Fabrication shops that weld long steel frames need a robot to do the arc welding. The frames turn on a positioner that has its own foundation. Their seams are longer than a fixed robot can reach, and welders now follow them by hand.

The product is a six-axis arc welding robot on a floor track, delivered with its welding equipment. It works in two shifts inside a fenced cell, among spatter, fume and grinding dust. Its torch must get into corners without snagging its cable.

It must take these bought items:
- a torch cable 32 mm thick and a hose pack 44 mm thick
- a 250 kg wire drum, 520 mm across and 830 mm high
- a 60 kg power source with its own mains lead
- a wire feeder and a torch cleaner

The robot's controller stands in a separate cabinet. The track is anchored to a concrete floor.

This is a middle-priced product, and cost matters. The maker is a robot builder with machining and welding shops. Its largest milling and grinding tables take 2.2 m, and it cannot make precision reducers.

| Need | Target or limit |
|---|---|
| Volume | 300 a year |
| Reach to wrist centre | 2,010 mm |
| Load on the tool flange | 10 kg, centre of mass up to 100 mm ahead and 50 mm off axis |
| Repeatability | ±0.1 mm |
| Travel | at least 2.5 m, at 0.8 m/s or more |
| Turning speed | first three axes 170°/s, last three 350°/s, or more |
| Seams | 0.6 to 1.9 m above the floor, 1.0 to 1.5 m from the track's middle |
| Free floor length | 5.8 m, the arm's own reach not counted |
| Mass with full drum | at most 2,000 kg |
| Drive supply | 200 V three-phase, 2 kW average |

The designer's answer:

**What the seams ask of the arm**

With the twist axis straight down, the wrist centre is about 530 mm above the wire tip. The hardest seam is 1.9 m up and 1.5 m out. I put the shoulder 150 mm in front of the swivel axis. The lower arm is 760 mm long. The upper arm is 1,082 mm long and lies 200 mm above the elbow axis, so elbow to wrist is √(1,082² + 200²) = 1,100 mm. Reach is 150 + 760 + 1,100 = 2,010 mm.

The carriage's top is 519 mm above the floor. If the robot stood directly on it, the hardest seam would need 1.95 m from shoulder to wrist, and the arm has 1.86 m. A welded riser lifts the foot to 930 mm and the shoulder to 1,435 mm, which cuts the need to 1.68 m. The riser also houses the track drive.

**Equipment that travels with the robot**

Drum and power source could stand on the floor. Wire conduit and welding cable would then have to follow 2.85 m of travel. I let the equipment ride on outriggers from the riser, so only twelve lines, the welding current's return among them, cross to the carriage. Side by side they take 136 mm, in an energy chain 150 mm wide inside.

The price is a moving mass of about 930 kg. The track drive's 6,000 N peak still accelerates that at 6.5 m/s². At 0.9 m/s the carriage carries ½ × 930 × 0.9² = 377 J, and the drive adds about 260 J while the buffers compress. Four 250 J buffers at each end take 1,000 J.

**A 4 m bed from a 2.2 m table**

A one-piece bed would not fit the grinder. I make two 2 m weldments from 100 × 300 × 6 girders, alike except for the place of the chain's trough, and joined by eight M12 screws and four dowels. Their joint plates are faced after welding, and the rail seats are ground on the whole module. On one girder, rail and rack lie against opposite sides of the same ground rib, which keeps them parallel.

Folded guards roof the rails. The riser needs an open way between them, and the rack lies in it, so two oiled felt wipers run beside the pinion.

**Torch cable through the arm**

An outside cable is cheaper, but it snags in corners and swings as the wrist turns. I keep a 42 mm way from the elbow to the flange, 5 mm clear all round the cable. Its open loop behind the elbow has still to be tried in corners. This forces hollow roll and twist drives and leaves no room for an ISO 9409-1 flange. The tool sits on a 60 mm pilot with six M4 screws and a dowel.

**Torque, axis by axis**

I estimate 55 kg for the lower arm, 30 for the elbow, 20 for the upper arm and 2 for the wrist.

- **Shoulder.** Stretched level with full load, it needs 9.81 × (10×2.06 + 2×1.89 + 20×1.41 + 30×0.88 + 55×0.35 + 4×0.38) ≈ 980 N m. The 11.5 N m motor through 121:1 at 0.8 efficiency gives 1,110.
- **Elbow.** It needs about 310 N m. A 4 N m motor through 125:1 gives 400.
- **Roll.** With the wrist bent square it needs 21 N m, and the reducer is rated at 55.
- **Bend.** It also needs 21 N m, and its 80:1 reducer is rated at 24.
- **Twist.** It needs 10 × 9.81 × 0.05 = 4.9 N m and has 15 through 40:1.
- **Swivel.** It lifts nothing. With full load its inertia is 10×2.21² + 2×2.04² + 20×1.56² + 30×1.03² + 55×0.5² ≈ 150 kg m², so the 2,450 N m peak reaches full speed in about 0.2 s.

The swivel reducer's bearings also hold the arm upright. A hard case is the stretched arm braked while upright. Even the 34 × 121 × 0.8 = 3,290 N m that the shoulder's motor can give in driving would then turn about 125 kg m² at 26 rad/s², which pushes sideways with about 2,600 N, 363 mm above the bearings. With 180 N m from the arm's weight, 150 mm off the axis, that would make 3,290 + 950 + 180 = 4,420 N m. The bearings are rated for 3,920, so the controller limits the shoulder's peak to 2,500 N m, driving and braking alike. The same sum then gives about 3,400. As the gearing's friction helps to brake, the motor's current is held to 32 A in driving, but to 20 A in braking.

A parallel link could move the 5.5 kg elbow motor down to the head. It would save 5.5 × 9.81 × 0.76 = 41 N m at the shoulder, about 4 %, and would obstruct the arm when it folds back. The motor stays at the elbow.

**Iron below, aluminium beyond**

One kilogram at the wrist costs the shoulder 18 N m, while one in the base costs it nothing. Base and turning head are therefore cast iron, the lower arm ductile iron, and everything cast from the elbow outward A356 aluminium.

At 300 a year sand casting suits these shapes; die-casting tools would not pay. It asks for draft, cores that can be supported, and mostly 3 to 4 mm of stock on machined faces.

The soft aluminium needs help under screw heads. At the elbow, nine M10 screws at 40 kN bear on a steel ring with 4,830 mm² of contact, which is 75 MPa. At a friction of 0.15 they hold 360 kN × 0.15 × 0.038 m = 2,050 N m, twice the axis's peak. The bend joint has a similar ring, and the upper arm has steel load plates.

**Stopping a full turn**

A fixed stop and a fixed lug, each 30° wide, would leave only 300° of swivel. Instead, a block under the head pushes a loose dog along a channel in the base, and the dog meets a polyurethane buffer at ±182°. The design force is about 45 kN, or 92 MPa in the block's 25 mm pin.

**Wrist drives in the fork**

Both 150 W motors lie crosswise in the fork's root, 254 and 316 mm behind the bend axis. Belts run down the two prongs. The twist then passes through a bevel pair on the bend axis and a spur pair at the flange. Bending therefore also turns the twist train, and the controller corrects for it. Shims set the bevel mesh, and swinging the wrist cap about a dowel sets the spur mesh. That leaves about 3 minutes of arc, or 0.015 mm at a wire tip 17 mm off the twist axis.

**Bought parts, leads and hoses**

Motors, reducers, bearings, rails and rack are bought. The reducers of the first three axes are catalogue gear sets in cases with this arm's spigots.

Twelve motor and encoder cables rise through the swivel's centre. Clamps grip them at both ends of a 670 mm free length, which ±180° of swivel twists by 270° a metre. Cables rated for that are still to be chosen. The hose pack hangs in one loop behind the robot and slides over a swivelling saddle.

**Building and servicing**

The bed is bolted and levelled first, then carriage and riser go on. Base, reducer and head are joined on an open stand, so the harness can be looped and clamped from below. Shoulder, lower arm, elbow and upper arm follow, and the wrist is built between the fork's prongs.

The track drive comes out downward on its slotted plate. The wrist's leads part at a coupling in the elbow.

**Check against the brief**

- **Volume:** not shown. The processes suit 300 a year, but capacity is not yet planned; machining and welding hours must be worked out.
- **Reach:** met, 2,010 mm.
- **Load:** to be tested. On estimated masses every axis holds it at rest, but shoulder and bend have only about 12 % in hand, and the shoulder's share must also carry torch cable and hoses. Their weight, and the cable's stiffness at the bend, must be worked out first.
- **Repeatability:** to be tested.
- **Travel:** met, 2,854 mm between first buffer contacts, at 0.9 m/s.
- **Turning speed:** to be tested. The design speeds are 190°/s at the slowest main axis and 410°/s at the slowest wrist axis. Elbow, roll and bend motors must then turn at 4,375, 5,125 and 5,470 rpm, and the twist motor at up to 4,340 while the wrist bends, so the elbow's is ordered for 5,000 rpm and the other three for 6,000.
- **Seams:** met with the torch pointing down, 1.68 m needed of 1.86 m at the worst corner.
- **Floor length:** met, about 5.15 m over both ends of travel.
- **Mass:** to be weighed. The estimate is 1,890 kg, with 960 for the bed, where girders and rail seats alone make about 520.
- **Supply:** 200 V met; the 2 kW average is to be tested on a real welding cycle.
- **Cost:** not costed.
- **Bought items:** cable, hose pack and drum fit: 32 mm in a 42 mm way, 44 in a 48 mm saddle, 520 between lugs 527 mm apart. Power source, feeder and cleaner are screwed to seats of their own, and the source's mains lead has its place in the chain.
- **Two shifts in spatter, fume and dust:** open. Lives of reducers, bearings and rack must be calculated, and seals and wipers tried in grinding dust.

These weak spots stay open:
- The swivel can turn ±180°, but the hose pack allows only about −90° to +150°, and I set the controller's limits there. The buyer has yet to say whether that is enough.
- The arm can reach saddle, drum and cleaner, and only barred zones in the controller keep it off them. They must be safety-rated and proved at full speed.
- The wrist axes have no mechanical stops. These must be added, or cable and leads shown to survive an overrun.
- With the arm upright, the swivel's bearings cannot take the full 3,290 N m of the shoulder's motor, and only the controller's limit spares them. It must also be checked for the folded arm, which turns faster and pushes harder.
- The swivel buffers are sized for about 660 J, but a stretched arm with the full 10 kg brings ½ × 150 × 3.44² ≈ 890 J, and the motor's 2,450 N m peak adds up to 580 J over the 13.6° by which they compress. A stop for the fully loaded arm is therefore missed, and the model still has this too weak one. Before release buffers, dog, block, pin and the castings around them must be worked out for about 1,470 J and the greater force that it brings. The stop must then catch the fully loaded arm at top speed in a test.

design.py (build123d, millimetres) builds the pieces and their assembly, and ends with product, the parts list, where each made piece names the folder of its shop programs. Its other words: bodies: what moves as one, the first standing still; joins: how the copies of a body hold; joints: a tree, each at 0 in the pose drawn; stops: copies that meet at the end of a range; couples: gears, screws, belts and cables; followers: pushed along until they touch; cables: drawn only; order: each copy with the way it comes from, and how far; show: about six seconds of the product at work; stands: false if it is held, hung or bolted down; mounted: what a wall, door or bench holds; pushed: stays until it is moved on; yearly: how many are made in a year; spec: the ratings, loads, sizes and flows of such a product; drives: what moves each axis; tools: tool points with their payload. Part 1 of 6:

FILE: design.py
"""Six-axis hollow-wrist arc welding robot, 2,010 mm reach and 10 kg, with its welding equipment, on a floor track.

In each link's frame x points forward, y to the robot's left and z up, with the origin on the link's joint."""
import functools
import math
from bisect import bisect
from collections import namedtuple
from dataclasses import dataclass
from itertools import accumulate

from build123d import *


# ---------------------------------------------------------------- standard sizes

PITCH = {3: 0.5, 4: 0.7, 5: 0.8, 6: 1, 8: 1.25, 10: 1.5, 12: 1.75, 16: 2}
TAP_DRILL = {3: 2.5, 4: 3.3, 5: 4.2, 6: 5, 8: 6.8, 10: 8.5, 12: 10.2, 16: 14}
CLEARANCE = {3: 3.4, 4: 4.5, 5: 5.5, 6: 6.6, 8: 9, 10: 11, 12: 13.5, 16: 18}
HEAD_D = {3: 5.5, 4: 7, 5: 8.5, 6: 10, 8: 13, 10: 16, 12: 18, 16: 24}  # ISO 4762
HEX_KEY = {3: 2.5, 4: 3, 5: 4, 6: 5, 8: 6, 10: 8, 12: 10, 16: 14}
STOCK = 4  # on castings, where they are machined
PRINT = 35  # how far a cored room runs out past its casting
LEAD_IN = 0.5  # chamfer at each seat, spigot and shaft end
EDGE_BREAK = 0.3  # on cut edges that a hand meets
PLAY, WIDE_PLAY = 0.04, 0.12  # come off slip-fit shafts and spigots up to 100 across, and over it
KEY_PLAY = 0.1  # a keyway is so much wider than its key's size: a hardened pinion slides on, and its axial screw clamps it
SHIM, FLOAT = 0.3, 0.5  # a shim, chosen at assembly; the end room of a bearing that floats
TIGHT_SEAT, TIGHT_JOURNAL, SLIP = 0.02, 0.006, 0.012  # one ring of each bearing is pressed (N7 or k5), and the other slips (g6 or H7)
HOME_PIN, MARK_D = 6, 2  # an axis is at zero when a pin passes both its home holes, or when its two marks meet

# ---------------------------------------------------------------- places and outlines


def spot(way, level, at=(0, 0)):
    """The point at that level along an axis; at gives the other two coordinates, in the order x, y, z."""
    v = list(at[:2])
    v.insert("XYZ".index(way[-1]), level)
    return Vector(*v)


def sense(way):
    return -1 if way[0] == "-" else 1


def direction(way):
    return spot(way, sense(way))


def opposite(way):
    return "+-"[sense(way) > 0] + way[-1]


def on(way, level, at=(0, 0), turn=0):
    """A frame whose z points that way."""
    return Location(Plane(spot(way, level, at), x_dir=spot(way, 0, (1, 0)), z_dir=direction(way))) * Rot(0, 0, turn)


def polar(r, angle, at=(0, 0)):
    return at[0] + r * math.cos(math.radians(angle)), at[1] + r * math.sin(math.radians(angle))


def ring(d, count, start=0, at=(0, 0)):
    return [polar(d / 2, start + 360 * k / count, at) for k in range(count)]


def corners(w, h, at=(0, 0)):
    return [(at[0] + a * w / 2, at[1] + b * h / 2) for a, b in ((-1, -1), (1, -1), (1, 1), (-1, 1))]


def rect(u0, u1, v0, v1, r=0):
    return [(u0 + r, v0 + r, r), (u1 - r, v0 + r, r), (u1 - r, v1 - r, r), (u0 + r, v1 - r, r)]


def square(size, r=0, at=(0, 0)):
    return [(*p, r) for p in corners(size - 2 * r, size - 2 * r, at)]


def grown(circles, by):
    return [(u, v, r + by) for u, v, r in circles]


def shifted(circles, at):
    return [(at[0] + u, at[1] + v, r) for u, v, r in circles]


def swung(circles, angle):
    return [(*polar(v, angle + 90, polar(u, angle)), r) for u, v, r in circles]


Sector = namedtuple("Sector", "inner outer middle half corner")  # of a ring about the origin: two radii, two angles, and the radius of its corners


def sector(way, level, inner, outer, middle, half, corner):
    far, near = ([spot(way, level, polar(r, middle + s * a)) for a in (-half, 0, half)] for r, s in ((outer, 1), (inner, -1)))
    sketch = Face(Wire([Edge.make_three_point_arc(*far), Edge.make_line(far[-1], near[0]), Edge.make_three_point_arc(*near), Edge.make_line(near[-1], far[0])]))
    return sketch.fillet_2d(corner, sketch.vertices())


def outline(way, level, circles):
    """The face of a sector, or inside a band laid anticlockwise round circles (u, v, r); a negative r is a hollow, 0 a corner."""
    if isinstance(circles, Sector):
        return sector(way, level, *circles)
    if len(circles) == 1:
        return Face(Wire.make_circle(circles[0][2], Plane(on(way, level, circles[0]))))
    pairs = list(zip(circles, circles[1:] + circles[:1]))
    normals = [math.degrees(math.atan2(b[1] - a[1], b[0] - a[0]) - math.acos((a[2] - b[2]) / math.dist(a[:2], b[:2]))) for a, b in pairs]
    edges = []
    for k, (a, b) in enumerate(pairs):
        came, goes = normals[k - 1], normals[k]
        swing = (goes - came) % 360 - 360 * (a[2] < 0)
        if a[2]:
            edges.append(Edge.make_three_point_arc(*(spot(way, level, polar(a[2], came + swing * t, a)) for t in (0, 0.5, 1))))
        edges.append(Edge.make_line(spot(way, level, polar(a[2], goes, a)), spot(way, level, polar(b[2], goes, b))))
    return Face(Wire(edges))


# ---------------------------------------------------------------- features
# Each acts on the open BuildPart. Those that a machine cuts are noted in FEATURES, with their names and sizes.

Feature = namedtuple("Feature", "kind name way level points d depth more", defaults=([], 0, 0, None))
FEATURES = []
CUT = Mode.SUBTRACT


def pad(axis, start, end, circles, draft=0, edge=0, mode=Mode.ADD):
    """An outline extruded from one level to another, with draft and a rounded far edge."""
    way = spot(axis, 1 if end > start else -1)
    sketch = outline(axis, start, circles)
    with BuildPart(mode=Mode.PRIVATE) as piece:
        extrude(sketch if sketch.normal_at().dot(way) > 0 else -sketch, abs(end - start), taper=draft)
        if edge:
            fillet(piece.faces().sort_by(Axis((0, 0, 0), way))[-1].edges(), edge)
    add(piece.part, mode=mode)


def slab(low, high, circles, draft=1.5, edge=0, mid=0, mode=Mode.ADD):
    """Two drafted pads, back to back on the parting plane y = mid."""
    with BuildPart(mode=Mode.PRIVATE) as piece:
        for end in (low, high):
            pad("Y", mid, end, circles, draft, edge)
    add(piece.part, mode=mode)


def turned(axis, profile, at=(0, 0), mode=Mode.ADD):
    """A revolved profile of (diameter, level); a third number rounds that corner, or chamfers it if negative."""
    place = lambda p: spot(axis, p[1], (at[0] + p[0] / 2, at[1]))
    with BuildPart(mode=Mode.PRIVATE) as piece:
        sketch = Face(Wire.make_polygon([place(p) for p in profile]))
        for p in (p for p in profile if len(p) > 2):
            corner = [sketch.vertices().sort_by_distance(place(p))[0]]
            sketch = sketch.fillet_2d(p[2], corner) if p[2] > 0 else sketch.chamfer_2d(-p[2], -p[2], corner)
        revolve(sketch, Axis(spot(axis, 0, at), spot(axis, 1)))
    add(piece.part, mode=mode)
    FEATURES.append(Feature("turned", "profile", axis, 0, more=sketch))


def blend(radius):
    """Rounds the edges that the last feature made."""
    fillet(edges(Select.NEW), radius)


def disc(axis, d, start, end, at=(0, 0), bore=0, mode=Mode.ADD):
    turned(axis, [(bore, start), (d, start), (d, end), (bore, end)], at, mode)


def blank(axis, start, end, circles):
    """The outline of a piece that is cut from sheet or milled from a block."""
    pad(axis, start, end, circles)
    FEATURES.append(Feature("blank", "outline", axis, min(start, end), depth=abs(end - start), more=outline(axis, start, circles)))


def round_over(way, level, circles, radius):
    fillet(faces().sort_by(Axis((0, 0, 0), direction(way)))[-1].outer_wire().edges(), radius)
    FEATURES.append(Feature("round", "rounded edge", way, level, d=radius, more=outline(way, level, circles)))


def spigot(name, way, top, floor, d, at=(0, 0)):
    """Leaves a round spigot standing on a face."""
    sketch = outline(way, floor, [(*at, d / 2)])
    extrude(outline(way, floor, square(600, 0, at)) - sketch, abs(top - floor), dir=direction(way), mode=CUT)
    chamfer(faces().sort_by(Axis((0, 0, 0), direction(way)))[-1].outer_wire().edges(), LEAD_IN)
    FEATURES.append(Feature("spigot", name, way, top, [at], d, abs(top - floor), sketch))


def face(name, way, level, circles=None, high=3 * STOCK):
    """A machined face: the stock above that level comes off, everywhere or inside an outline."""
    sketch = outline(way, level, circles or square(2400))
    extrude(sketch, high, dir=direction(way), mode=CUT)
    FEATURES.append(Feature("face", name, way, level + sense(way) * high, depth=high, more=sketch))


def pocket(name, way, top, floor, circles):
    sketch = outline(way, floor, circles)
    extrude(sketch, abs(top - floor), dir=direction(way), mode=CUT)
    FEATURES.append(Feature("pocket", name, way, top, depth=abs(top - floor), more=sketch))


def sunk(way, top, points, steps, cone=0):
    """A hole of steps (diameter, depth) at each point."""
    sketch = Face(Wire.make_polygon([(0, 0, 0), *((d / 2, 0, -z) for d, z in steps), (0, 0, -steps[-1][1] - cone)]))
    hole = Solid.revolve(sketch, 360, Axis.Z)
    add([hole.moved(on(way, top, p)) for p in points], mode=CUT)


def bore(name, way, top, floor, d, points=((0, 0),), fit=False):
    """A flat-bottomed bore; one that fits is H7 and has a lead-in."""
    depth = abs(top - floor)
    sunk(way, top, points, [(d + 2 * LEAD_IN, 0), (d, LEAD_IN), (d, depth)] if fit else [(d, 0), (d, depth)])
    FEATURES.append(Feature("seat" if fit else "bore", name, way, top, list(points), d, depth))


def drilled(name, way, top, points, d, depth, kind="drill"):
    sunk(way, top, points, [(d, 0), (d, depth)])
    FEATURES.append(Feature(kind, name, way, top, list(points), d, depth))


def blind(name, way, top, points, d, depth):
    sunk(way, top, points, [(d, 0), (d, depth)], cone=0.3 * d)
    FEATURES.append(Feature("drill", name, way, top, list(points), d, depth, depth))


def reamed(name, way, top, points, d, depth):
    """Blind dowel holes, H7."""
    sunk(way, top, points, [(d, 0), (d, depth + 1)], cone=0.29 * d)
    FEATURES.append(Feature("ream", name, way, top, list(points), d, depth + 0.4, depth + 1))


def tapped(name, way, top, points, size, depth, through=False, drill=0):
    drill = depth if through else max(drill, depth + 2 * PITCH[size])
    sunk(way, top, points, [(size, 0), (size, depth)] + ([] if through else [(TAP_DRILL[size], depth), (TAP_DRILL[size], drill)]))
    FEATURES.append(Feature("tap", name, way, top, list(points), size, depth, None if through else drill))


def home_hole(way, top, at, depth):
    reamed("home hole", way, top, [at], HOME_PIN, depth)


def home_mark(way, top, at):
    drilled("home mark", way, top, [at], MARK_D, 1)


def keyway(motor, start, end):
    """Keyway for a DIN 6885 key, along z on the +x side."""
    wide, floor = motor.key + KEY_PLAY, motor.key_top + 0.3
    pad("Z", start, end, rect(0, floor, -wide / 2, wide / 2), mode=CUT)
    FEATURES.append(Feature("keyway", "keyway", "Z", start, d=wide, depth=end - start, more=floor))


def box_section(axis, length, w, h, wall):
    """A length of rectangular hollow section, EN 10219, from level 0, with the edges of its ends broken."""
    pad(axis, 0, length, rect(-w / 2, w / 2, -h / 2, h / 2, 2 * wall))
    pad(axis, 0, length, grown(rect(-w / 2, w / 2, -h / 2, h / 2, 2 * wall), -wall), mode=CUT)
    chamfer(faces().filter_by(Axis((0, 0, 0), spot(axis, 1))).edges(), EDGE_BREAK)
    FEATURES.append(Feature("section", "section", axis, 0, depth=length, more=(w, h, wall)))


def round_section(axis, length, d, wall):
    """A length of drawn tube, from level 0."""
    disc(axis, d, 0, length, bore=d - 2 * wall)
    FEATURES.append(Feature("tube", "tube", axis, 0, d=d, depth=length, more=wall))


def folded(axis, start, end, path, thickness):
    """Sheet folded along the middle line path, with an inside radius of one thickness."""
    plane = Plane(on("-Y" if axis == "Y" else axis, start))
    with BuildSketch(plane, mode=Mode.PRIVATE) as sketch:
        with BuildLine():
            FilletPolyline(*path, radius=1.5 * thickness)
        trace(line_width=thickness)
    extrude(sketch.sketch, end - start, dir=spot(axis, 1))
    FEATURES.append(Feature("folded", "folds", axis, start, path, thickness, end - start))


Gear = namedtuple("Gear", "module teeth shift backlash", defaults=(0, 0.06))  # backlash: that share of the module comes off each tooth


def flank(module, teeth, shift, backlash):
    """(radius, half angle) up a 20 degree involute flank: root, start of the involute, middle, tip."""
    pressure, r = math.radians(20), module * teeth / 2
    base, root, tip = r * math.cos(pressure), r + module * (shift - 1.25), r + module * (shift + 1)
    inv = lambda a: math.tan(a) - a
    half = lambda q: (math.pi / 2 + 2 * shift * math.tan(pressure) - backlash) / teeth + inv(pressure) - inv(math.acos(min(base / q, 1)))
    low = max(base, root + 0.1 * module)
    return [(q, math.degrees(half(q))) for q in (root, low, (low + tip) / 2, tip)]


def toothed(axis, level, count, side):
    edges, step = [], 360 / count
    for k in range(count):
        up, down = ([spot(axis, level, polar(r, k * step + s * a)) for r, a in side] for s in (-1, 1))
        edges += [Edge.make_line(*up[:2]), Edge.make_three_point_arc(*up[1:]), Edge.make_three_point_arc(up[3], spot(axis, level, polar(side[3][0], k * step)), down[3]),
                  Edge.make_three_point_arc(*down[:0:-1]), Edge.make_line(down[1], down[0]), Edge.make_line(down[0], spot(axis, level, polar(side[0][0], (k + 1) * step - side[0][1])))]
    return Face(Wire(edges))


def spur_teeth(axis, start, end, gear):
    """Cuts the gaps between the teeth into a turned blank."""
    gaps = outline(axis, start, [(0, 0, tip_d(gear) / 2 + 1)]) - toothed(axis, start, gear.teeth, flank(*gear))
    extrude(gaps, end - start, dir=spot(axis, 1), mode=CUT)
    FEATURES.append(Feature("teeth", "teeth", axis, start, depth=end - start, more=gear))


def tip_d(gear):
    return gear.module * (gear.teeth + 2 + 2 * gear.shift)


def centres(a, b):
    return a.module * (a.teeth + b.teeth) / 2


def meshed(a, toward_b, b, toward_a):
    """How far gear b is turned so that its gap meets a tooth of gear a; the angles point from each to the other."""
    return toward_a - (0.5 - toward_b * a.teeth / 360) % 1 * 360 / b.teeth


def bevel_teeth(gear, mate, width, web, back):
    """A straight bevel gear on z with its apex at the origin, from the face of its web to its back."""
    cone, reach, m = math.atan2(gear.teeth, mate.teeth), gear.module * math.hypot(gear.teeth, mate.teeth) / 2, gear.module
    virtual = gear.teeth / math.cos(cone)
    side = [(math.tan(cone + math.atan((r - m * virtual / 2) / reach)), a / math.cos(cone)) for r, a in flank(m, virtual, 0, gear.backlash)]
    loft([toothed("Z", z, gear.teeth, [(z * slope, a) for slope, a in side]) for z in (0.3 * reach * math.cos(cone), back + 1)], ruled=True)
    at = lambda along, up: (2 * (along * math.sin(cone) + up * math.cos(cone)), along * math.cos(cone) - up * math.sin(cone))
    toe, heel = at(reach - width, -1.4 * m * (1 - width / reach)), at(reach, -1.5 * m)
    turned("Z", [(0, web), (toe[0], web), toe, at(reach - width, 1.2 * m), at(reach, 1.2 * m), heel, (heel[0], back), (0, back)], mode=Mode.INTERSECT)


# ---------------------------------------------------------------- flowing bodies


def section(x, y0, y1, z0, z1, n, mid, slope):
    """The outline across x: y0 to y1 wide at height mid, z0 to z1 high; n is 2 for an ellipse, 6 for nearly square. Both halves lean in by slope."""
    y, half, edges = (y0 + y1) / 2, (y1 - y0) / 2, []
    for high in (z1 - mid, z0 - mid):
        lean = min(slope * abs(high), 0.6 * half)
        turns = [k * math.pi / 400 for k in range(401)]
        rise = [abs(math.sin(t)) ** (2 / n) if 0 < k < 400 else 0 for k, t in enumerate(turns)]
        fine = [Vector(x, y + (half - lean * r) * math.copysign(abs(math.cos(t)) ** (2 / n), math.cos(t)), mid + high * r) for t, r in zip(turns, rise)]
        run = [0, *accumulate((b - a).length for a, b in zip(fine, fine[1:]))]
        spots = [(bisect(run, s := run[-1] * k / 12) - 1, s) for k in range(1, 12)]
        points = [fine[0], *(fine[i] + (fine[i + 1] - fine[i]) * ((s - run[i]) / (run[i + 1] - run[i])) for i, s in spots), fine[-1]]
        ways = [Vector(0, -lean, way * high).normalized() * (run[-1] / 12) for way in (1, -1)]
        edges.append(Edge.make_spline(points, ways, parameters=list(range(13)), scale=False))
    return Wire(edges)


def even(rows, count=20):
    """Rows at even steps, on curves that pass through the given ones and never overshoot them."""
    steps = [math.hypot(b[0] - a[0], max(abs(v - u) for u, v in zip(a[1:5], b[1:5]))) for a, b in zip(rows, rows[1:])]
    rates = [[(v - u) / h for u, v in zip(a, b)] for a, b, h in zip(rows, rows[1:], steps)]
    slopes = [rates[0], *([2 * p * q / (p + q) if p * q > 0 else 0 for p, q in zip(a, b)] for a, b in zip(rates, rates[1:])), rates[-1]]
    out = []
    for i in range(count):
        s, k = i * sum(steps) / (count - 1), 0
        while k < len(steps) - 1 and s > steps[k]:
            s, k = s - steps[k], k + 1
        t, h = s / steps[k], steps[k]
        out.append([(1 + 2 * t) * (1 - t) ** 2 * a + t * (1 - t) ** 2 * h * p + t * t * (3 - 2 * t) * b + t * t * (t - 1) * h * q for a, b, p, q in zip(rows[k], rows[k + 1], slopes[k], slopes[k + 1])])
    return out


def flowing(rows, along, mode=Mode.ADD):
    """A loft through rows (distance, from and to across, from and to in y, fullness, y of the widest line), along a line in the xz plane at that angle."""
    plane = Plane((0, 0, 0), x_dir=spot("Y", 0, polar(1, along)), z_dir=(0, 1, 0))
    add(Solid.make_loft([plane * section(*row, math.tan(math.radians(2))) for row in even(rows)]), mode=mode)


# ---------------------------------------------------------------- screws
# Cap screws are class 12.9. All screws go in with thread locker, and the flanges of grease rooms with liquid gasket

SCREW_SETS = []


@dataclass
class Screws:
    """A set of like screws on one body. Their heads bear at the level seat and look that way; grip is what they pass before their thread."""
    name: str
    body: str
    frame: Location
    way: str
    seat: float
    points: list
    size: int
    length: int
    grip: float
    head: str = "Screw"
    lock: str = ""

    def __post_init__(self):
        self.piece = f"{self.head} M{self.size}x{self.length}" + (f", {self.lock}" if self.lock else "")
        before = sum(len(s.points) for s in SCREW_SETS if s.piece == self.piece)
        self.copies = [f"{self.piece}-{before + k + 1}" for k in range(len(self.points))]
        self.joint = self.seat - sense(self.way) * self.grip
        self.depth = math.ceil(self.length - self.grip + 2 * PITCH[self.size])
        SCREW_SETS.append(self)

    def about(self, at):
        return [(u + at[0], v + at[1]) for u, v in self.points]

    def holes(self, counterbore=0, at=(0, 0), from_joint=False):
        """Cuts their clearance holes, and spot faces or counterbores of that depth."""
        if counterbore:
            bore(f"{self.name} seats", self.way, self.seat + sense(self.way) * counterbore, self.seat, math.ceil(HEAD_D[self.size]) + 2, self.about(at))
        way, top = (opposite(self.way), self.joint) if from_joint else (self.way, self.seat)
        drilled(self.name, way, top, self.about(at), CLEARANCE[self.size], self.grip)

    def tap(self, at=(0, 0), through=0):
        """Cuts their tapped holes: blind, or through a wall so thick."""
        tapped(self.name, self.way, self.joint, self.about(at), self.size, through or self.depth, bool(through))

    def port(self, wall):
        """Cuts grease ports through a wall so thick, tapped for sunk plugs."""
        tapped(self.name, self.way, self.seat + sense(self.way), self.points, self.size, self.depth + 1, wall <= self.depth, wall + 2)

    def threads(self):
        return [thread(self.size, spot(self.way, self.joint, p), spot(self.way, self.joint - sense(self.way) * self.depth, p)) for p in self.points]


def thread(d, start, end, pitch=None, male=False):
    return {"male": male, "d": d, "pitch": pitch or PITCH[d], "from": list(start), "to": list(end)}


# ---------------------------------------------------------------- skeleton

FOOT_HEIGHT = 930
SHOULDER_AT = (150, 505)
LOWER_LENGTH = 760
ELBOW_OFFSET = 200
UPPER_LENGTH = 1082
FLANGE_X = 100
POSE = {"swivel": 125, "shoulder": 10.5, "elbow": 44, "roll": 17, "bend": 61, "twist": 0}  # from facing the work, lower arm upright, upper arm level
# The ranges are the bare arm's; with the hose pack on, the controller holds the swivel to -90 to 150. Swivel, shoulder and elbow meet a stop 1 to 3 degrees past each end.
RANGE = {"swivel": (-180, 180), "shoulder": (-110, 155), "elbow": (-160, 86), "roll": (-150, 150), "bend": (-90, 135), "twist": (-210, 210)}

FLOOR = Location()
BASE = Pos(0, 0, FOOT_HEIGHT)
HEAD = BASE * Rot(0, 0, POSE["swivel"] - 90)
SHOULDER = HEAD * Pos(spot("Y", 0, SHOULDER_AT))
LOWER = SHOULDER * Rot(0, POSE["shoulder"], 0)
KNUCKLE = LOWER * Pos(0, 0, LOWER_LENGTH)
ELBOW = KNUCKLE * Rot(0, POSE["elbow"], 0)
BARREL = ELBOW * Pos(0, 0, ELBOW_OFFSET)
UPPER = BARREL * Rot(POSE["roll"], 0, 0)
FORK = UPPER * Pos(UPPER_LENGTH, 0, 0)
WRIST = FORK * Rot(0, POSE["bend"], 0)
FLANGE = WRIST * Rot(POSE["twist"], 0, 0)
KNUCKLE_AT, BARREL_AT = (0, LOWER_LENGTH), (0, ELBOW_OFFSET)

# ---------------------------------------------------------------- motors and gearing
# A motor's flange lies on z = 0 and its shaft points to +z; stator, brake and encoder end at the three lengths behind it.

Motor = namedtuple("Motor", "name rating frame pilot pilot_h circle screw flange shaft shaft_l key key_top tap ends plugs grams")
MAIN = Motor("Main motor", "2 kW 11.5 N m (34 N m peak, wound for a top speed of 4000 rpm)", 130, 110, 6, 145, 8, 12, 24, 55, 8, 15, 8, (125, 170, 207), (23, 12), (6200, 2600, 1700, 400))
MIDDLE = Motor("Elbow motor", "1.2 kW 4 N m (wound for a top speed of 5000 rpm)", 100, 95, 3, 115, 6, 10, 19, 40, 6, 12, 5, (95, 130, 162), (23, 12), (3100, 1200, 900, 300))
SMALL = Motor("Roll motor", "400 W 1.27 N m (wound for a top speed of 6000 rpm)", 60, 50, 3, 70, 5, 7, 14, 30, 5, 9, 5, (68, 102, 126), (15, 8), (850, 320, 350, 90))
TINY = Motor("Wrist motor", "150 W 0.48 N m (wound for a top speed of 6000 rpm)", 40, 30, 2.5, 46, 4, 6, 8, 23, 0, 3.5, 0, (67, 100, 121), (), (420, 130, 200, 50))  # its leads end in a twin socket
PLUGS = {23: (27, 42), 15: (19, 30), 12: (16, 34), 8: (10, 20)}  # thread, pitch 1: body across, body long

SWIVEL_PINION, CENTRE_GEAR, SWIVEL_CYCLOID = Gear(2, 27), Gear(2, 81), 36.75
SHOULDER_PINION, SHOULDER_CRANK = Gear(1.5, 14, 0.3), Gear(1.5, 42, -0.3)
ELBOW_PINION, ELBOW_CRANK, CYCLOID_PINS = Gear(0.8, 16, 0.3), Gear(0.8, 50, -0.3), 40
ROLL_PINION, ROLL_BEVEL, ROLL_WAVE = Gear(2, 28), Gear(2, 42), 50
BEND_WAVE, BEND_PULLEY = 80, 30
TWIST_PULLEYS, BELT_PITCH, PITCH_LINE = (18, 72), 3, 0.38  # HTD 3M
PULLEY_HUBS = {"bend input": 20, "bend rotor": 32, "twist rotor": 20}
FINE_MESH = 0.01  # leaves 3 minutes of arc at the flange: 2 from the spur pair, 1 from the bevel pair
TWIST_BEVEL_PINION, TWIST_BEVEL = Gear(1, 15, 0, FINE_MESH), Gear(1, 30, 0, FINE_MESH)
TWIST_PINION, FLANGE_GEAR = Gear(1, 14, 0.3, FINE_MESH), Gear(1, 70, -0.3, FINE_MESH)
BEARINGS = {"6820": (100, 125, 13), "RA6008": (60, 76, 8), "6808": (40, 52, 7), "6000": (10, 26, 8), "6900": (10, 22, 6), "608": (8, 22, 7)}
FLOATING = ("6820", "6808")  # their shafts slide in them, and are located by the reducers' own bearings
SEALS = {"Swivel seal": (64, 80, 8), "Roll seal": (105, 125, 10), "Liner seal": (46, 58, 7), "Flange seal": (60, 72, 8), "Bevel shaft seal": (10, 17, 3)}
JOURNAL = {name: inside + (-SLIP if name in FLOATING else TIGHT_JOURNAL) for name, (inside, _, _) in BEARINGS.items()}
SEAT = {name: outside - (TIGHT_SEAT if name in FLOATING else 0) for name, (_, outside, _) in BEARINGS.items()}
WIDTH = {name: width for name, (_, _, width) in BEARINGS.items()}
CRANK_ANGLES = (70, 190, 310)

# ---------------------------------------------------------------- base and swivel

FOOT_SIZE, FOOT_T, FOOT_BOLTS = 400, 22, 335
FOOT_DOWELS = [(-130, -178), (130, -178)]
BASE_TOP, BASE_BOSS, BASE_UNDER = 162, 104, 78
BASE_DECK = (82, BASE_BOSS + STOCK)  # about 25 MPa under the shoulder's peak torque
FOOT_RELIEF = [(FOOT_SIZE / 2, y, 10) for y in (-80, 80)]
PANEL_Y, PANEL_T, GASKET_T, GASKET_GAP = 335, 4, 1, 0.8
PANEL, PANEL_WINDOW = rect(-116, 116, 2, 200, 8), rect(-100, 100, 18, 184, 8)
PANEL_FACE = PANEL_Y + GASKET_GAP + PANEL_T
SOCKETS_AT, SOCKET_SPANS, SOCKET_T = [(78, 85), (8, 73)], (130, 103), 6  # power in a size 24 B housing, signals in a 16 B; the spans of their screws
BOARD_AT, BOARD_SIZE, BOARD_HOLES, STANDOFF, STANDOFF_D = (-20, 152), (150, 50), (140, 40), 10, 4.2
BOARD_Y, BOARD_PLUGS = PANEL_FACE - STANDOFF, [(15 * (k - 3.5), -16) for k in range(8)]  # 5 V in, then one for each of the seven encoders
CELL_AT, CELL_RIVETS = (9, 6), [(2.75, 6), (49.25, -6)]  # plus pin and fixing holes of the AA holder

S_CARRIER_Z, S_CARRIER_D, S_SPIGOT, S_FLANGE_D, HEAD_UNDER, S_GEAR_Z = 100, 176, 200, 250, 165, (186, 196, 212)
S_INPUT_D, S_MOTOR_ANGLE, S_MOTOR_Z, S_GEAR_TOP, TUBE_GLAND = 92, 108, 262, 236, 68.8
CLIP_D, CLIP_STUD = 25, 9  # both clamps squeeze all twelve cables, which pack into 26.4
HARNESS_CLIP_R, HARNESS_CLIP_Z = 57, 258  # its post stands behind the centre tube, and holds it over the tube's mouth
BASE_CLIP, BASE_CLIP_TURN = (*polar(88, 75), 38), 36  # from here to the harness clip 670 mm twist freely, by 270 degrees a metre
TUBE_BORE, TUBE_TOP, TUBE_BUSH_L = 58, 238, 16
# The swivel's stop: a block under the head pushes a dog along a channel in the base and into a buffer, so that a whole turn stays free
# 660 J squeeze a buffer by 40 %, with 45 kN: 92 MPa of shear in the block's pin. The stretched arm with 10 kg and its motor bring about 1,470 J, so this stop is still too weak.
STOP_CHANNEL, STOP_PIN, STOP_BLOCK_T, STOP_BOSS_TOP = (128, 176), (25, 55), 20, 200
STOP_PIN_R, STOP_BLOCK_Z = sum(STOP_CHANNEL) / 2, HEAD_UNDER - STOP_BLOCK_T
DOG_ANGLE, DOG_HALF, S_BUFFER_HALF, ABUTMENT_HALF, S_OVERRUN = 270, 15, 17, 10, 2  # degrees
DOG_TRAVEL = 2 * DOG_HALF + S_OVERRUN
CHANNEL_HALF = DOG_TRAVEL + DOG_HALF + 2 * S_BUFFER_HALF
S_BUFFER_H, INNER_RIB_TOP = 36, BASE_BOSS + 20
S_BUFFERS = [BASE * Pos(0, 0, BASE_BOSS + S_BUFFER_H / 2) * Rot(0, 0, DOG_ANGLE) * Rot(a, 0, 0) * Rot(0, 0, CHANNEL_HALF - S_BUFFER_HALF) for a in (0, 180)]
S_BUFFER_SCREW_ANGLE = 4  # from the channel's end
S_HOME_R, RIM_WINDOW = 233, rect(-32, 32, 212, 258, 12)
S_MOTOR_AT = polar(centres(SWIVEL_PINION, CENTRE_GEAR), S_MOTOR_ANGLE)
S_PINION_SEAT, S_WASHER_T = MAIN.shaft_l + 1, 6  # the washer spans the pinion's bore clear of the shaft's end, and a button head keeps its screw inside the pinion
DECK_Z, DECK_T, DECK_EDGE, RIM_Z = 285, 2.5, -104, 288
SIDE_BOX_Y = -222
SIDE_BOX = [(-79, 226, 16), (122, 226, 16), (139, 279, 16), (88, 294, 20), (22, 316, -30), (-79, 270, 16)]
SLEEVE_D, SLEEVE_Y, SLEEVE_EXIT, SLEEVE_LEAN = 48, -196, (116, -188, 304), 20

PANEL_SCREWS = Screws("connector plate screws", "carriage", BASE, "+Y", PANEL_FACE, [(x, z) for x in (-108, 108) for z in (12, 101, 190)], 6, 16, PANEL_T + GASKET_GAP, "Button screw")
SOCKET_SCREWS = Screws("socket screws", "carriage", BASE, "+Y", PANEL_FACE + SOCKET_T, [p for at, span in zip(SOCKETS_AT, SOCKET_SPANS) for p in corners(32, span, at)], 4, 10, SOCKET_T)
BOARD_SCREWS = Screws("board screws", "carriage", BASE, "-Y", BOARD_Y - 1.6, corners(*BOARD_HOLES, BOARD_AT), 3, 5, 1.6)
EARTH_SCREW = Screws("earth screw", "carriage", BASE, "-Z", BASE_UNDER - 1, [polar(88, 100)], 6, 12, 1)
FOOT_SCREWS = Screws("foot bolts", "carriage", BASE, "+Z", FOOT_T - 2, corners(FOOT_BOLTS, FOOT_BOLTS), 16, 40, FOOT_T - 2)
S_CARRIER_SCREWS = Screws("swivel carrier screws", "carriage", BASE, "-Z", BASE_UNDER, ring(142, 9), 12, 40, S_CARRIER_Z - BASE_UNDER)
TUBE_SCREWS = Screws("centre tube screws", "carriage", BASE, "-Z", BASE_UNDER - 6, ring(78, 4, 45), 5, 16, 6)
S_CASE_SCREWS = Screws("swivel case screws", "head", HEAD, "-Z", HEAD_UNDER - 25, ring(228, 12), 10, 40, 25)
STOP_BLOCK_SCREWS = Screws("stop block screws", "head", HEAD, "-Z", HEAD_UNDER - 10, [polar(STOP_PIN_R, 180 + a) for a in (-10, 10)], 10, 30, 10)
S_BUFFER_SCREWS = Screws("swivel buffer screws", "carriage", BASE, "+Z", BASE_BOSS + S_BUFFER_H, [polar(STOP_PIN_R, DOG_ANGLE + s * (CHANNEL_HALF - S_BUFFER_SCREW_ANGLE)) for s in (1, -1)], 6, 45, S_BUFFER_H, "Button screw")
S_GEAR_SCREWS = Screws("centre gear screws", "swivel input", HEAD, "+Z", S_GEAR_Z[0] + 12, ring(80, 6), 5, 20, 12)
S_MOTOR_SCREWS = Screws("swivel motor screws", "head", HEAD, "+Z", S_MOTOR_Z + MAIN.flange, ring(MAIN.circle, 4, 45, S_MOTOR_AT), 8, 25, MAIN.flange)
S_PORTS = Screws("swivel grease inlet and vent", "head", HEAD, "+Z", S_GEAR_TOP - 1, [(-45, -42), (-76, 20)], 8, 8, 0, "Sunk plug")
S_DRAIN = Screws("swivel grease drain", "carriage", BASE, "-Z", BASE_UNDER, [polar(57, 20)], 10, 8, 0, "Grease plug")  # under the reducer, reached through the riser's hatch
DECK_SCREWS = Screws("deck cover screws", "head", HEAD, "+Z", DECK_Z + DECK_T, [polar(191, 180 + a) for a in (-50, -18, 18, 50)], 5, 10, DECK_T, "Cover screw")
SIDE_SCREWS = Screws("side cover screws", "head", HEAD, "-Y", SIDE_BOX_Y - DECK_T, [(-86, 220), (45, 216), (128, 220), (148, 279), (80, 305), (0, 280), (-86, 276)], 5, 10, DECK_T, "Cover screw")
UPRIGHT_PLUG = Screws("upright plug", "head", HEAD, "-Y", -81, [(33, 431)], 10, 8, 0, "Grease plug")
SIDE_PLUG_AT, SIDE_PLUG_D = (-68, 264), 14

# ---------------------------------------------------------------- shoulder and lower arm

BOSS_R, BOSS_Y, L_SEAT_Y, L_SPIGOT, L_FLANGE_D, L_OUTPUT_Y, L_OUTPUT_D, L_MOTOR_Y = 129, -85, -52, 182, 221, -120, 160, 30
UPRIGHT = [(-86, 188, 14), (122, 188, 14), (*SHOULDER_AT, BOSS_R)]
BUTTRESS_END = [(40, 196, 10), (80, 196, 10), (74, 258, 30)]
HUB_D, HUB_Y, TOP_HUB_D, TOP_HUB_Y, ARM_PARTING = 240, (-150, -88), 176, (-138, -72), -120
ARM_SIDE_VIEW = [(0, 0, HUB_D / 2), (755, 360, -700), (453, 570, -400), (*KNUCKLE_AT, TOP_HUB_D / 2), (-453, 570, -400), (-755, 360, -700)]
ARM_FRONT_VIEW = [(HUB_Y[0], -130, 0), (HUB_Y[1] + STOCK, -130, 0), (HUB_Y[1] + STOCK - 400, 125, 400), (496, 340, -600), (196, 500, -300), (TOP_HUB_Y[1] + STOCK - 80, 680, 80),
                  (TOP_HUB_Y[1] + STOCK, 860, 0), (TOP_HUB_Y[0], 860, 0), (TOP_HUB_Y[0] - 500, 720, -500), (1032, 390, 1200), (HUB_Y[0] - 600, 80, -600)]  # it bows outward
ARM_CHANNEL = [(122, 68, -140), (160, 63, -141), (250, 44, -147), (380, 36, -154), (520, 34, -148), (620, 37, -139), (720, 46, -141)]  # along the arm, half width, y of its floor
ARM_HOLLOW = [(112, 84, -131, -97), (160, 73, -132, -96), (250, 53, -138, -106), (380, 45, -145, -113), (520, 43, -139, -112), (600, 44, -132, -97), (664, 52, -129, -82)]
ARM_CORE_HOLES = [(300, 62), (460, 52)]
CLAMP_Z, CLAMP_Y, CLAMP_T, BUSH_Y = 380, -226, 6, -197.5
# The shoulder's stop: at either end the arm's flank squeezes one wedge against a ledge that is cast on the side box; its screws only keep it there.
PAD_ANGLE, PAD_H, PAD_BACK, PAD_HALF = 270 - sum(RANGE["shoulder"]) / 2, 40, 189, 58
STOP_PAD = swung([(156, 0, 10), *rect(PAD_BACK - 20, PAD_BACK, -PAD_HALF, PAD_HALF, 6)], PAD_ANGLE)
PAD_LEDGE = swung(rect(PAD_BACK, PAD_BACK + 32, -PAD_HALF, PAD_HALF, 5), PAD_ANGLE)
L_HOME_R, L_HOME_ANGLE, U_HOME_R, U_HOME_ANGLE = 141, 55, 98, 157
LIFTING_EYE = (-96, 684)

L_CASE_SCREWS = Screws("shoulder case screws", "head", SHOULDER, "-Y", L_SEAT_Y - 20, ring(202, 12, 15), 10, 35, 20)
L_MOTOR_SCREWS = Screws("shoulder motor screws", "head", SHOULDER, "+Y", L_MOTOR_Y + MAIN.flange, ring(MAIN.circle, 4, 45), 8, 25, MAIN.flange)
HUB_SCREWS = Screws("hub screws", "lower arm", LOWER, "-Y", L_OUTPUT_Y - 25, [polar(r, crank + 60 + a) for crank in CRANK_ANGLES for r, a in ((69, -27), (69, -9), (69, 9), (69, 27), (48, -13), (48, 13))], 10, 40, 25, "Hub screw")
L_PAD_SCREWS = Screws("shoulder stop screws", "head", SHOULDER, "-Y", BOSS_Y - PAD_H, [polar(177, PAD_ANGLE + a) for a in (-5, 5)], 10, 55, PAD_H, "Hub screw")
L_VENT = Screws("shoulder grease vent", "head", SHOULDER, "+Y", L_MOTOR_Y, [(0, 78)], 10, 8, 0, "Grease plug")
L_INLET = Screws("shoulder grease inlet", "lower arm", LOWER, "-Y", HUB_Y[0] + 2, [polar(54, 200)], 10, 8, 0, "Grease plug")
CLAMP_SCREWS = Screws("harness clamp screws", "lower arm", LOWER, "-Y", CLAMP_Y - CLAMP_T, corners(78, 90, (0, CLAMP_Z)), 6, 16, CLAMP_T)
WIRE_UNIT_SCREWS = Screws("wire unit screws", "lower arm", LOWER, "-Y", CLAMP_Y - CLAMP_T - 14, [(-95, CLAMP_Z + z) for z in (-51, 51)], 6, 20, 14)

# ---------------------------------------------------------------- elbow and roll

U_SPIGOT, U_FLANGE_D, U_OUTPUT_Y, U_OUTPUT_D, U_MOTOR_Y, U_MOTOR_TURN, U_BOSS_Y = 130, 159, -30, 110, 5, 30, (-69, 65)
NECK_ANGLE = 42
NECK_ROWS = [(10, -78, 91, 57, 4), (90, -42, 97, 56, 4), (160, -26, 98, 54, 4), (240, -28, 98, 54, 3.5), (304, -10, 97, 40, 2.5)]  # along, upper and lower edge, half thickness, fullness
GROMMET_AT, GROMMET_D, GROMMET_Y = polar(158, U_MOTOR_TURN), 36, 56
BARREL_D, BARREL_X = 146, (140, 301)
CABLE_BOX, CABLE_BOX_Y = rect(147, 296, 131, 286, 46), -165
SPOUT_END, SPOUT_ANGLE = (135, 126), 40
R_MOTOR_X, R_CASE, R_CASE_X, R_PLATE_T, R_PORT = 100, 124, 58, 10, 62
R_SEAT_X, R_SPIGOT, R_RECESS, R_INPUT_X, R_OUTPUT_X, R_OUTPUT_D, R_BEARING_X = 156, 100, 120, 138, 190, 84, 277
R_PLATE_Y = -R_CASE / 2 - R_PLATE_T
BORE = 42  # clear way for the torch cable, from the elbow to the flange
LEAD_HOLE_D, LEAD_HOLE_R, LEAD_HOLE_ANGLES = 20, 37.5, (180, 240)  # one for each wrist motor: its 16 power plug goes first, then its 10 encoder plug beside the 5 cable
LEAD_HOLES, R_LEAD_HOLE = [polar(LEAD_HOLE_R, a) for a in LEAD_HOLE_ANGLES], (-122, 166)
R_HOME_R = 89
U_STOP_AT, U_STOP_Y, U_STOP_D, U_CAP_D, U_CAP_T = polar(140, 38), -107, (37, 35.6), 56, 5  # a cast post in a cap: it meets the lower arm's front, and its lifting lug behind
U_RING_Y, U_RING_T, U_DOWEL = U_OUTPUT_Y + 12, 4, [polar(50, 30)]  # nine screws at 40 kN press 75 MPa on the web and hold 2,050 N m
COUPLING_D, COUPLING_AT, COUPLING_SEAT = 23, (188, -98, 204), -76  # the wrist's harness parts from the arm's in the cable box
COUPLING_CLIP = (COUPLING_AT[0], COUPLING_AT[2] + 10)

U_CASE_SCREWS = Screws("elbow case screws", "lower arm", KNUCKLE, "+Y", TOP_HUB_Y[1] + 14, ring(147, 12, 15), 6, 25, 14)
U_INLET = Screws("elbow grease inlet", "lower arm", KNUCKLE, "-Y", TOP_HUB_Y[0] + 2, [(12, 42)], 10, 8, 0, "Grease plug")
U_CARRIER_SCREWS = Screws("elbow carrier screws", "elbow", ELBOW, "+Y", U_RING_Y + U_RING_T, ring(76, 9, 10), 10, 35, U_RING_Y + U_RING_T - U_OUTPUT_Y)
U_MOTOR_SCREWS = Screws("elbow motor screws", "elbow", ELBOW, "+Y", U_MOTOR_Y + MIDDLE.flange, ring(MIDDLE.circle, 4, 45 + U_MOTOR_TURN), 6, 20, MIDDLE.flange)
U_PAD_SCREW = Screws("elbow stop screw", "elbow", ELBOW, "-Y", U_STOP_Y - U_CAP_T, [U_STOP_AT], 6, 16, U_CAP_T, "Button screw")
U_VENT = Screws("elbow grease vent", "elbow", ELBOW, "-Z", -95, [(0, -5)], 8, 8, 0, "Sunk plug")
R_PORTS = [Screws("roll grease port", "elbow", BARREL, way, R_CASE / 2 - 1, [(R_MOTOR_X, 0)], 8, 8, 0, "Sunk plug") for way in ("+Z", "+Y")]
NECK_PLUG = Screws("neck plug", "elbow", ELBOW, "-Y", -58, [(142, 48)], 10, 8, 0, "Grease plug")
ELBOW_COVER_SCREWS = Screws("elbow cover screws", "elbow", ELBOW, "-Y", CABLE_BOX_Y - 6, [(200, 278.5), (244, 278.5), (288.5, 240), (288.5, 178), (240, 138.5), (154.5, 240)], 5, 16, 6)
R_REDUCER_SCREWS = Screws("roll reducer screws", "elbow", BARREL, "-X", R_SEAT_X - 8, ring(109, 8, 22.5), 4, 16, 8)
R_BEVEL_SCREWS = Screws("roll bevel screws", "roll input", BARREL, "-X", R_INPUT_X - 7, ring(57, 6), 3, 12, 7)
R_CASE_SCREWS = Screws("roll gear case screws", "elbow", BARREL, "-X", BARREL_X[0] - 58, corners(100, 100), 6, 70, 58)
R_PLATE_SCREWS = Screws("roll motor plate screws", "elbow", BARREL, "-Y", R_PLATE_Y + 4, corners(58, 76, (R_MOTOR_X, 0)), 5, 16, R_PLATE_T - 4)
R_MOTOR_SCREWS = Screws("roll motor screws", "elbow", BARREL, "-Y", R_PLATE_Y - SMALL.flange, ring(SMALL.circle, 4, 45, (R_MOTOR_X, 0)), 5, 16, SMALL.flange)
R_OUTPUT_SCREWS = Screws("roll output screws", "upper arm", UPPER, "+X", R_OUTPUT_X + 8, ring(70, 6, 30), 5, 16, 8)

# ---------------------------------------------------------------- upper arm, fork and wrist

ARM_X, ARM_TUBE, ARM_SIDE, ARM_PILOTS, ARM_COVER_T = (317, 717), 98, 69, (100, 84), 3
ARM_COVER = [(377, 0, 31), (638, 0, 31)]
ARM_DOWEL = [(0, -61)]
ARM_FLANGE_D, ARM_SEATS_X, ARM_SEATS_Y = 144, (ARM_X[0] + 18, ARM_X[1] - 60), (36, 42)
LOAD_PLATE_T = 5  # steel under the heads of the upper arm's eight screws: at 20 kN each they press 70 MPa on the casting
GUIDE_TUBE_D, GUIDE_TUBE_X, GUIDE_TUBE_L = 46, ARM_X[0] - 4, 494  # parts the torch cable and its fume from the leads and the motor room
GUIDE_SEAT_D, GUIDE_BUSH_L, GUIDE_SEAT_X = 52, 12, GUIDE_TUBE_X + GUIDE_TUBE_L + 1 - UPPER_LENGTH
WRIST_LEADS, LEAD_PITCH, TIE_X, TIE_ANGLE = (5, 4), 12, 630, 160  # the four leads lie side by side on the guide tube, so many degrees apart, under a tie
TWIN_X, TWIN_SEAT_Y, TWIN_T, TWIN_EAR_T = (450, 550), -63, 12, 2.5  # the wrist motors' sockets, behind the right arm cover
TWIN_EARS, TWIN_MOUTHS = rect(-TWIN_T / 2, TWIN_T / 2, -28, 28, 3), {12: (-56, 6.5), 8: (-56, -9.5)}
FORK_X, FORK_SIDE, FORK_FLOOR, FORK_GAP, FORK_RIM, PRONG_COVER_T = ARM_X[1] - UPPER_LENGTH, 92, 68, 61.5, 8, 5
PRONG = [(-346, 2, 16), (-245, -128, -140), (0, 0, 47), (-220, -209, 300), (-346, 75, 16)]
B_MOTOR_AT, T_MOTOR_AT, MOTOR_PLATE_T = (-316, 56), (-254, 56), 4
MOTOR_PLATE, MOTOR_WINDOW, MOTOR_SLOTS = rect(-36, 48, -24, 24, 6), rect(-23, 35, -22.5, 22.5, 6), [(-29, -14), (-29, 14), (41, -14), (41, 14)]
PULLEY_Y, BELT_Y, BELT_T = 74, (80.5, 89.5), 1.2
B_SPIGOT, B_OUTPUT_Y, B_OUTPUT_D, TRUNNION_PILOT = 58, 34, 44, 54
B_RING_Y, B_RING_T = 28, 2  # eight screws at 5.5 kN press 66 MPa on the web and hold 92 N m
CHEEK_Y, WRIST_FACE, WRIST_CAP_X, BEVEL_ROOM, B_SEAT_D = (22, 59), 70, 89, 43, 38
CAP_GAP = 0.2  # under the wrist cap, filled with liquid gasket: its screws, at 3 kN each, nip even an outer ring that is 0.12 under size, against 220 N m
END_CAP_D, END_CAP_T, END_CAP_Y = 42, 4, -CHEEK_Y[0] - 1.5  # the grease presses the sealing cap onto a ledge
GREASE_WAY_AT, GREASE_WAY_D = (-33, 15), 6  # grease goes from the inlet across the bevel pair, through this way and round the spur pair to the outlet
WRIST_CAP = [(49, -20, 10), (49, 20, 10), (0, 0, 47), (-49, 20, 10), (-49, -20, 10), (0, 0, 47)]
T_SHAFT_AT = (-centres(TWIST_PINION, FLANGE_GEAR), 0)
T_SHAFT_BEARINGS, TRUNNION_BEARINGS, T_GEAR_X = (28, 51), (62, 74), (58.5, 66.5)  # a 608 and a 6900; a 6000 and a 6900. The 6900s are sealed (2RS), the others open to the grease
BEVEL_SEAL_Z = TRUNNION_BEARINGS[0] + WIDTH["6000"] + 0.2  # a lip seal between the bevel shaft's bearings keeps the belt dry
SPACER_X, SPACER_GROOVE = (T_SHAFT_BEARINGS[0] + WIDTH["608"], T_SHAFT_BEARINGS[1]), 20
FLANGE_D, REAR_SEAL_X, FLANGE_RING_X, FLANGE_RING = 60, 50, WRIST_FACE + WIDTH["RA6008"] + SHIM, (58, 65, 1.5)
CAP_DOWEL = [(0, 42.5)]  # the cap carries the flange, and is swung about this dowel to set the spur pair's mesh
T_SHAFT_FLAT, BEVEL_SHOULDER = 3, TRUNNION_BEARINGS[0] - 0.1  # the pinion is screwed against this shoulder, not against the bearings
TOOL_DOWEL, ADAPTER_X = [(0, 25.5)], 122
RIM_LINE = outline("Y", 0, grown(PRONG, -FORK_RIM / 2)).outer_wire()
RIM_POINTS = [(round(p.X, 1), round(p.Z, 1)) for p in (RIM_LINE.position_at((k + 0.3) / 10) for k in range(10))]
SIDES = {"+Y": 1, "-Y": -1}

ARM_SCREWS = Screws("upper arm screws", "upper arm", UPPER, "+X", ARM_SEATS_X[0] + LOAD_PLATE_T, corners(88, 90), 8, 35, ARM_SEATS_X[0] + LOAD_PLATE_T - ARM_X[0])
FORK_SCREWS = Screws("fork screws", "upper arm", UPPER, "-X", ARM_SEATS_X[1] - LOAD_PLATE_T, corners(105, 20), 8, 90, ARM_X[1] + LOAD_PLATE_T - ARM_SEATS_X[1])
ARM_COVER_SCREWS = {way: Screws("arm cover screws", "upper arm", UPPER, way, s * (ARM_SIDE + ARM_COVER_T), [(x, z) for x in (405, 505, 605) for z in (-25, 25)], 4, 10, ARM_COVER_T, "Cover screw") for way, s in SIDES.items()}
PRONG_SCREWS = {way: Screws("prong cover screws", "upper arm", FORK, way, s * (FORK_SIDE + GASKET_GAP + 2.5), RIM_POINTS, 4, 10, GASKET_GAP + 2.5, "Cover screw") for way, s in SIDES.items()}
TWIN_SCREWS = [Screws("twin socket screws", "upper arm", UPPER * Pos(x, 0, 0), "-Y", TWIN_SEAT_Y - TWIN_EAR_T, [(0, -24), (0, 24)], 3, 8, TWIN_EAR_T) for x in TWIN_X]
WRIST_MOTORS = {"+Y": B_MOTOR_AT, "-Y": T_MOTOR_AT}
MOTOR_SEATS = {way: FORK * on(way, s * FORK_FLOOR, WRIST_MOTORS[way]) for way, s in SIDES.items()}
PLATE_SCREWS = {way: Screws("motor plate screws", "upper arm", FORK * Pos(spot("Y", 0, WRIST_MOTORS[way])), way, s * (FORK_FLOOR + MOTOR_PLATE_T), MOTOR_SLOTS, 4, 12, MOTOR_PLATE_T) for way, s in SIDES.items()}
WRIST_MOTOR_SCREWS = {way: Screws("wrist motor screws", "upper arm", MOTOR_SEATS[way], "-Z", -TINY.flange, ring(TINY.circle, 2, 135), 4, 10, TINY.flange) for way in SIDES}
B_CASE_SCREWS = Screws("bend reducer screws", "upper arm", FORK, "+Y", FORK_FLOOR + 4, ring(66, 8, 22.5), 3, 10, 4)
TRUNNION_SCREWS = Screws("trunnion screws", "upper arm", FORK, "-Y", -FORK_FLOOR - 4, ring(62, 6), 3, 10, 4)

B_OUTPUT_SCREWS = Screws("bend output screws", "wrist", WRIST, "-Y", B_RING_Y - B_RING_T, ring(28, 8), 4, 16, B_OUTPUT_Y - B_RING_Y + B_RING_T)
CAP_SCREWS = Screws("wrist cap screws", "wrist", WRIST, "+X", WRIST_FACE + 12, corners(98, 40), 4, 20, 12)
SPACER_SCREW = Screws("spacer screw", "wrist", WRIST, "+Z", SPACER_GROOVE / 2 + 8, [(sum(SPACER_X) / 2, T_SHAFT_AT[0])], 4, 8, -2, "Set screw")
T_PORT = Screws("twist grease inlet", "wrist", WRIST, "-Z", -42.5, [(0, -38)], 8, 8, 0, "Sunk plug")
T_VENT = Screws("twist grease outlet", "wrist", WRIST, "-Z", -46, [(63, 0)], 8, 8, 0, "Sunk plug")
ADAPTER_SCREWS = Screws("torch adapter screws", "flange", FLANGE, "+X", FLANGE_X + 9, ring(51, 6), 4, 16, 9)
TORCH_SCREWS = Screws("torch screws", "flange", FLANGE, "+X", ADAPTER_X + 32, corners(62, 32), 4, 40, 32)

# ---------------------------------------------------------------- shafts, each with z along it and turned so that its teeth mesh

S_ROTOR = HEAD * on("-Z", S_MOTOR_Z, S_MOTOR_AT, meshed(CENTRE_GEAR, -S_MOTOR_ANGLE, SWIVEL_PINION, 180 - S_MOTOR_ANGLE))
L_ROTOR = LOWER * on("-Y", L_MOTOR_Y)
U_ROTOR = ELBOW * on("-Y", U_MOTOR_Y)
R_ROTOR = BARREL * on("+Y", R_PLATE_Y, (R_MOTOR_X, 0), -meshed(ROLL_BEVEL, 180, ROLL_PINION, 0))
T_SHAFT_TURN = 180 + meshed(FLANGE_GEAR, 180, TWIST_PINION, 0)
T_SHAFT = WRIST * on("+X", 0, T_SHAFT_AT, T_SHAFT_TURN)
T_INPUT = WRIST * on("-Y", 0, turn=meshed(TWIST_BEVEL, 180 - T_SHAFT_TURN, TWIST_BEVEL_PINION, 0))
B_INPUT = FORK * on("+Y", FORK_FLOOR)
L_CRANKS = [LOWER * on("-Y", -45, polar(centres(SHOULDER_PINION, SHOULDER_CRANK), a), meshed(SHOULDER_PINION, a, SHOULDER_CRANK, a + 180)) for a in CRANK_ANGLES]
U_CRANKS = [ELBOW * on("-Y", -86, polar(centres(ELBOW_PINION, ELBOW_CRANK), a), meshed(ELBOW_PINION, a, ELBOW_CRANK, a + 180)) for a in CRANK_ANGLES]
S_MOTOR = HEAD * on("-Z", S_MOTOR_Z, S_MOTOR_AT, 90)
L_MOTOR = SHOULDER * on("-Y", L_MOTOR_Y, turn=180)
U_MOTOR = ELBOW * on("-Y", U_MOTOR_Y, turn=U_MOTOR_TURN)
R_MOTOR = BARREL * on("+Y", R_PLATE_Y, (R_MOTOR_X, 0), 90)

S_PINION_SCREW = Screws("swivel pinion screw", "swivel rotor", S_ROTOR, "+Z", S_PINION_SEAT + S_WASHER_T, [(0, 0)], 8, 20, S_PINION_SEAT + S_WASHER_T - MAIN.shaft_l, "Button screw", "thread lock")
L_PINION_SCREW = Screws("shoulder pinion screw", "shoulder rotor", L_ROTOR, "+Z", 89, [(0, 0)], 8, 50, 34)
U_PINION_SCREW = Screws("elbow pinion screw", "elbow rotor", U_ROTOR, "+Z", 100, [(0, 0)], 5, 70, 60)
R_PINION_SCREW = Screws("roll pinion screw", "roll rotor", R_ROTOR, "+Z", 36, [(0, 0)], 5, 16, 6)
T_PINION_SCREW = Screws("bevel pinion screw", "twist input", T_INPUT, "-Z", 53, [(0, 0)], 3, 8, 3)
T_PULLEY_SCREWS = Screws("twist pulley screws", "twist input", T_INPUT, "+Z", 88.5, ring(19, 3), 3, 8, 4)
T_BEVEL_SCREW = Screws("bevel gear screw", "twist shaft", T_SHAFT, "+X", T_SHAFT_FLAT + 4, [(0, 13.5)], 3, 4, 0, "Set screw")
PULLEY_SEATS = {"bend input": B_INPUT, "bend rotor": MOTOR_SEATS["+Y"], "twist rotor": MOTOR_SEATS["-Y"]}
PULLEY_SCREWS = {body: Screws("pulley screw", body, at * Pos(0, 0, PULLEY_Y - FORK_FLOOR), "+X", TINY.key_top + 6, [(0, 3)], 3, 6, 0, "Set screw") for body, at in PULLEY_SEATS.items()}

# ---------------------------------------------------------------- track, riser and outriggers

TRACK_X, TRACK_LENGTH, GIRDER_Y, SLEEPER_LENGTH = -1040, 4000, 240, 920
TRACK_MID, MODULE_L = TRACK_X + TRACK_LENGTH / 2, TRACK_LENGTH / 2
MODULES = [Pos(TRACK_MID, 0, 0) * Rot(0, 0, a) for a in (0, 180)]  # two like weldments, each machined whole; each runs from the joint toward its -x
SLEEPERS_X, GIRDERS_Y = (-750, 750), (-GIRDER_Y, GIRDER_Y)  # from a module's middle
MODULE_MIDDLES = [at * Pos(-MODULE_L / 2, 0, 0) for at in MODULES]
GIRDER_ENDS = [at * Pos(0, y, 0) for at in MODULES for y in GIRDERS_Y]
SLEEPER_ENDS = [at * Pos(x, 0, 0) * Rot(0, 0, a) for at in MODULE_MIDDLES for x in SLEEPERS_X for a in (0, 180)]
GUARD_SIDES = [at * Rot(0, 0, a) for at in MODULE_MIDDLES for a in (0, 180)]
SOLE_T, SLEEPER, GIRDER, STRIP, DATUM_RIB = 20, (100, 100, 6), (100, 300, 6), (120, 30), (36, 5)
GIRDER_Z = SOLE_T + SLEEPER[1]
RAIL_Z = GIRDER_Z + GIRDER[1] + STRIP[1]
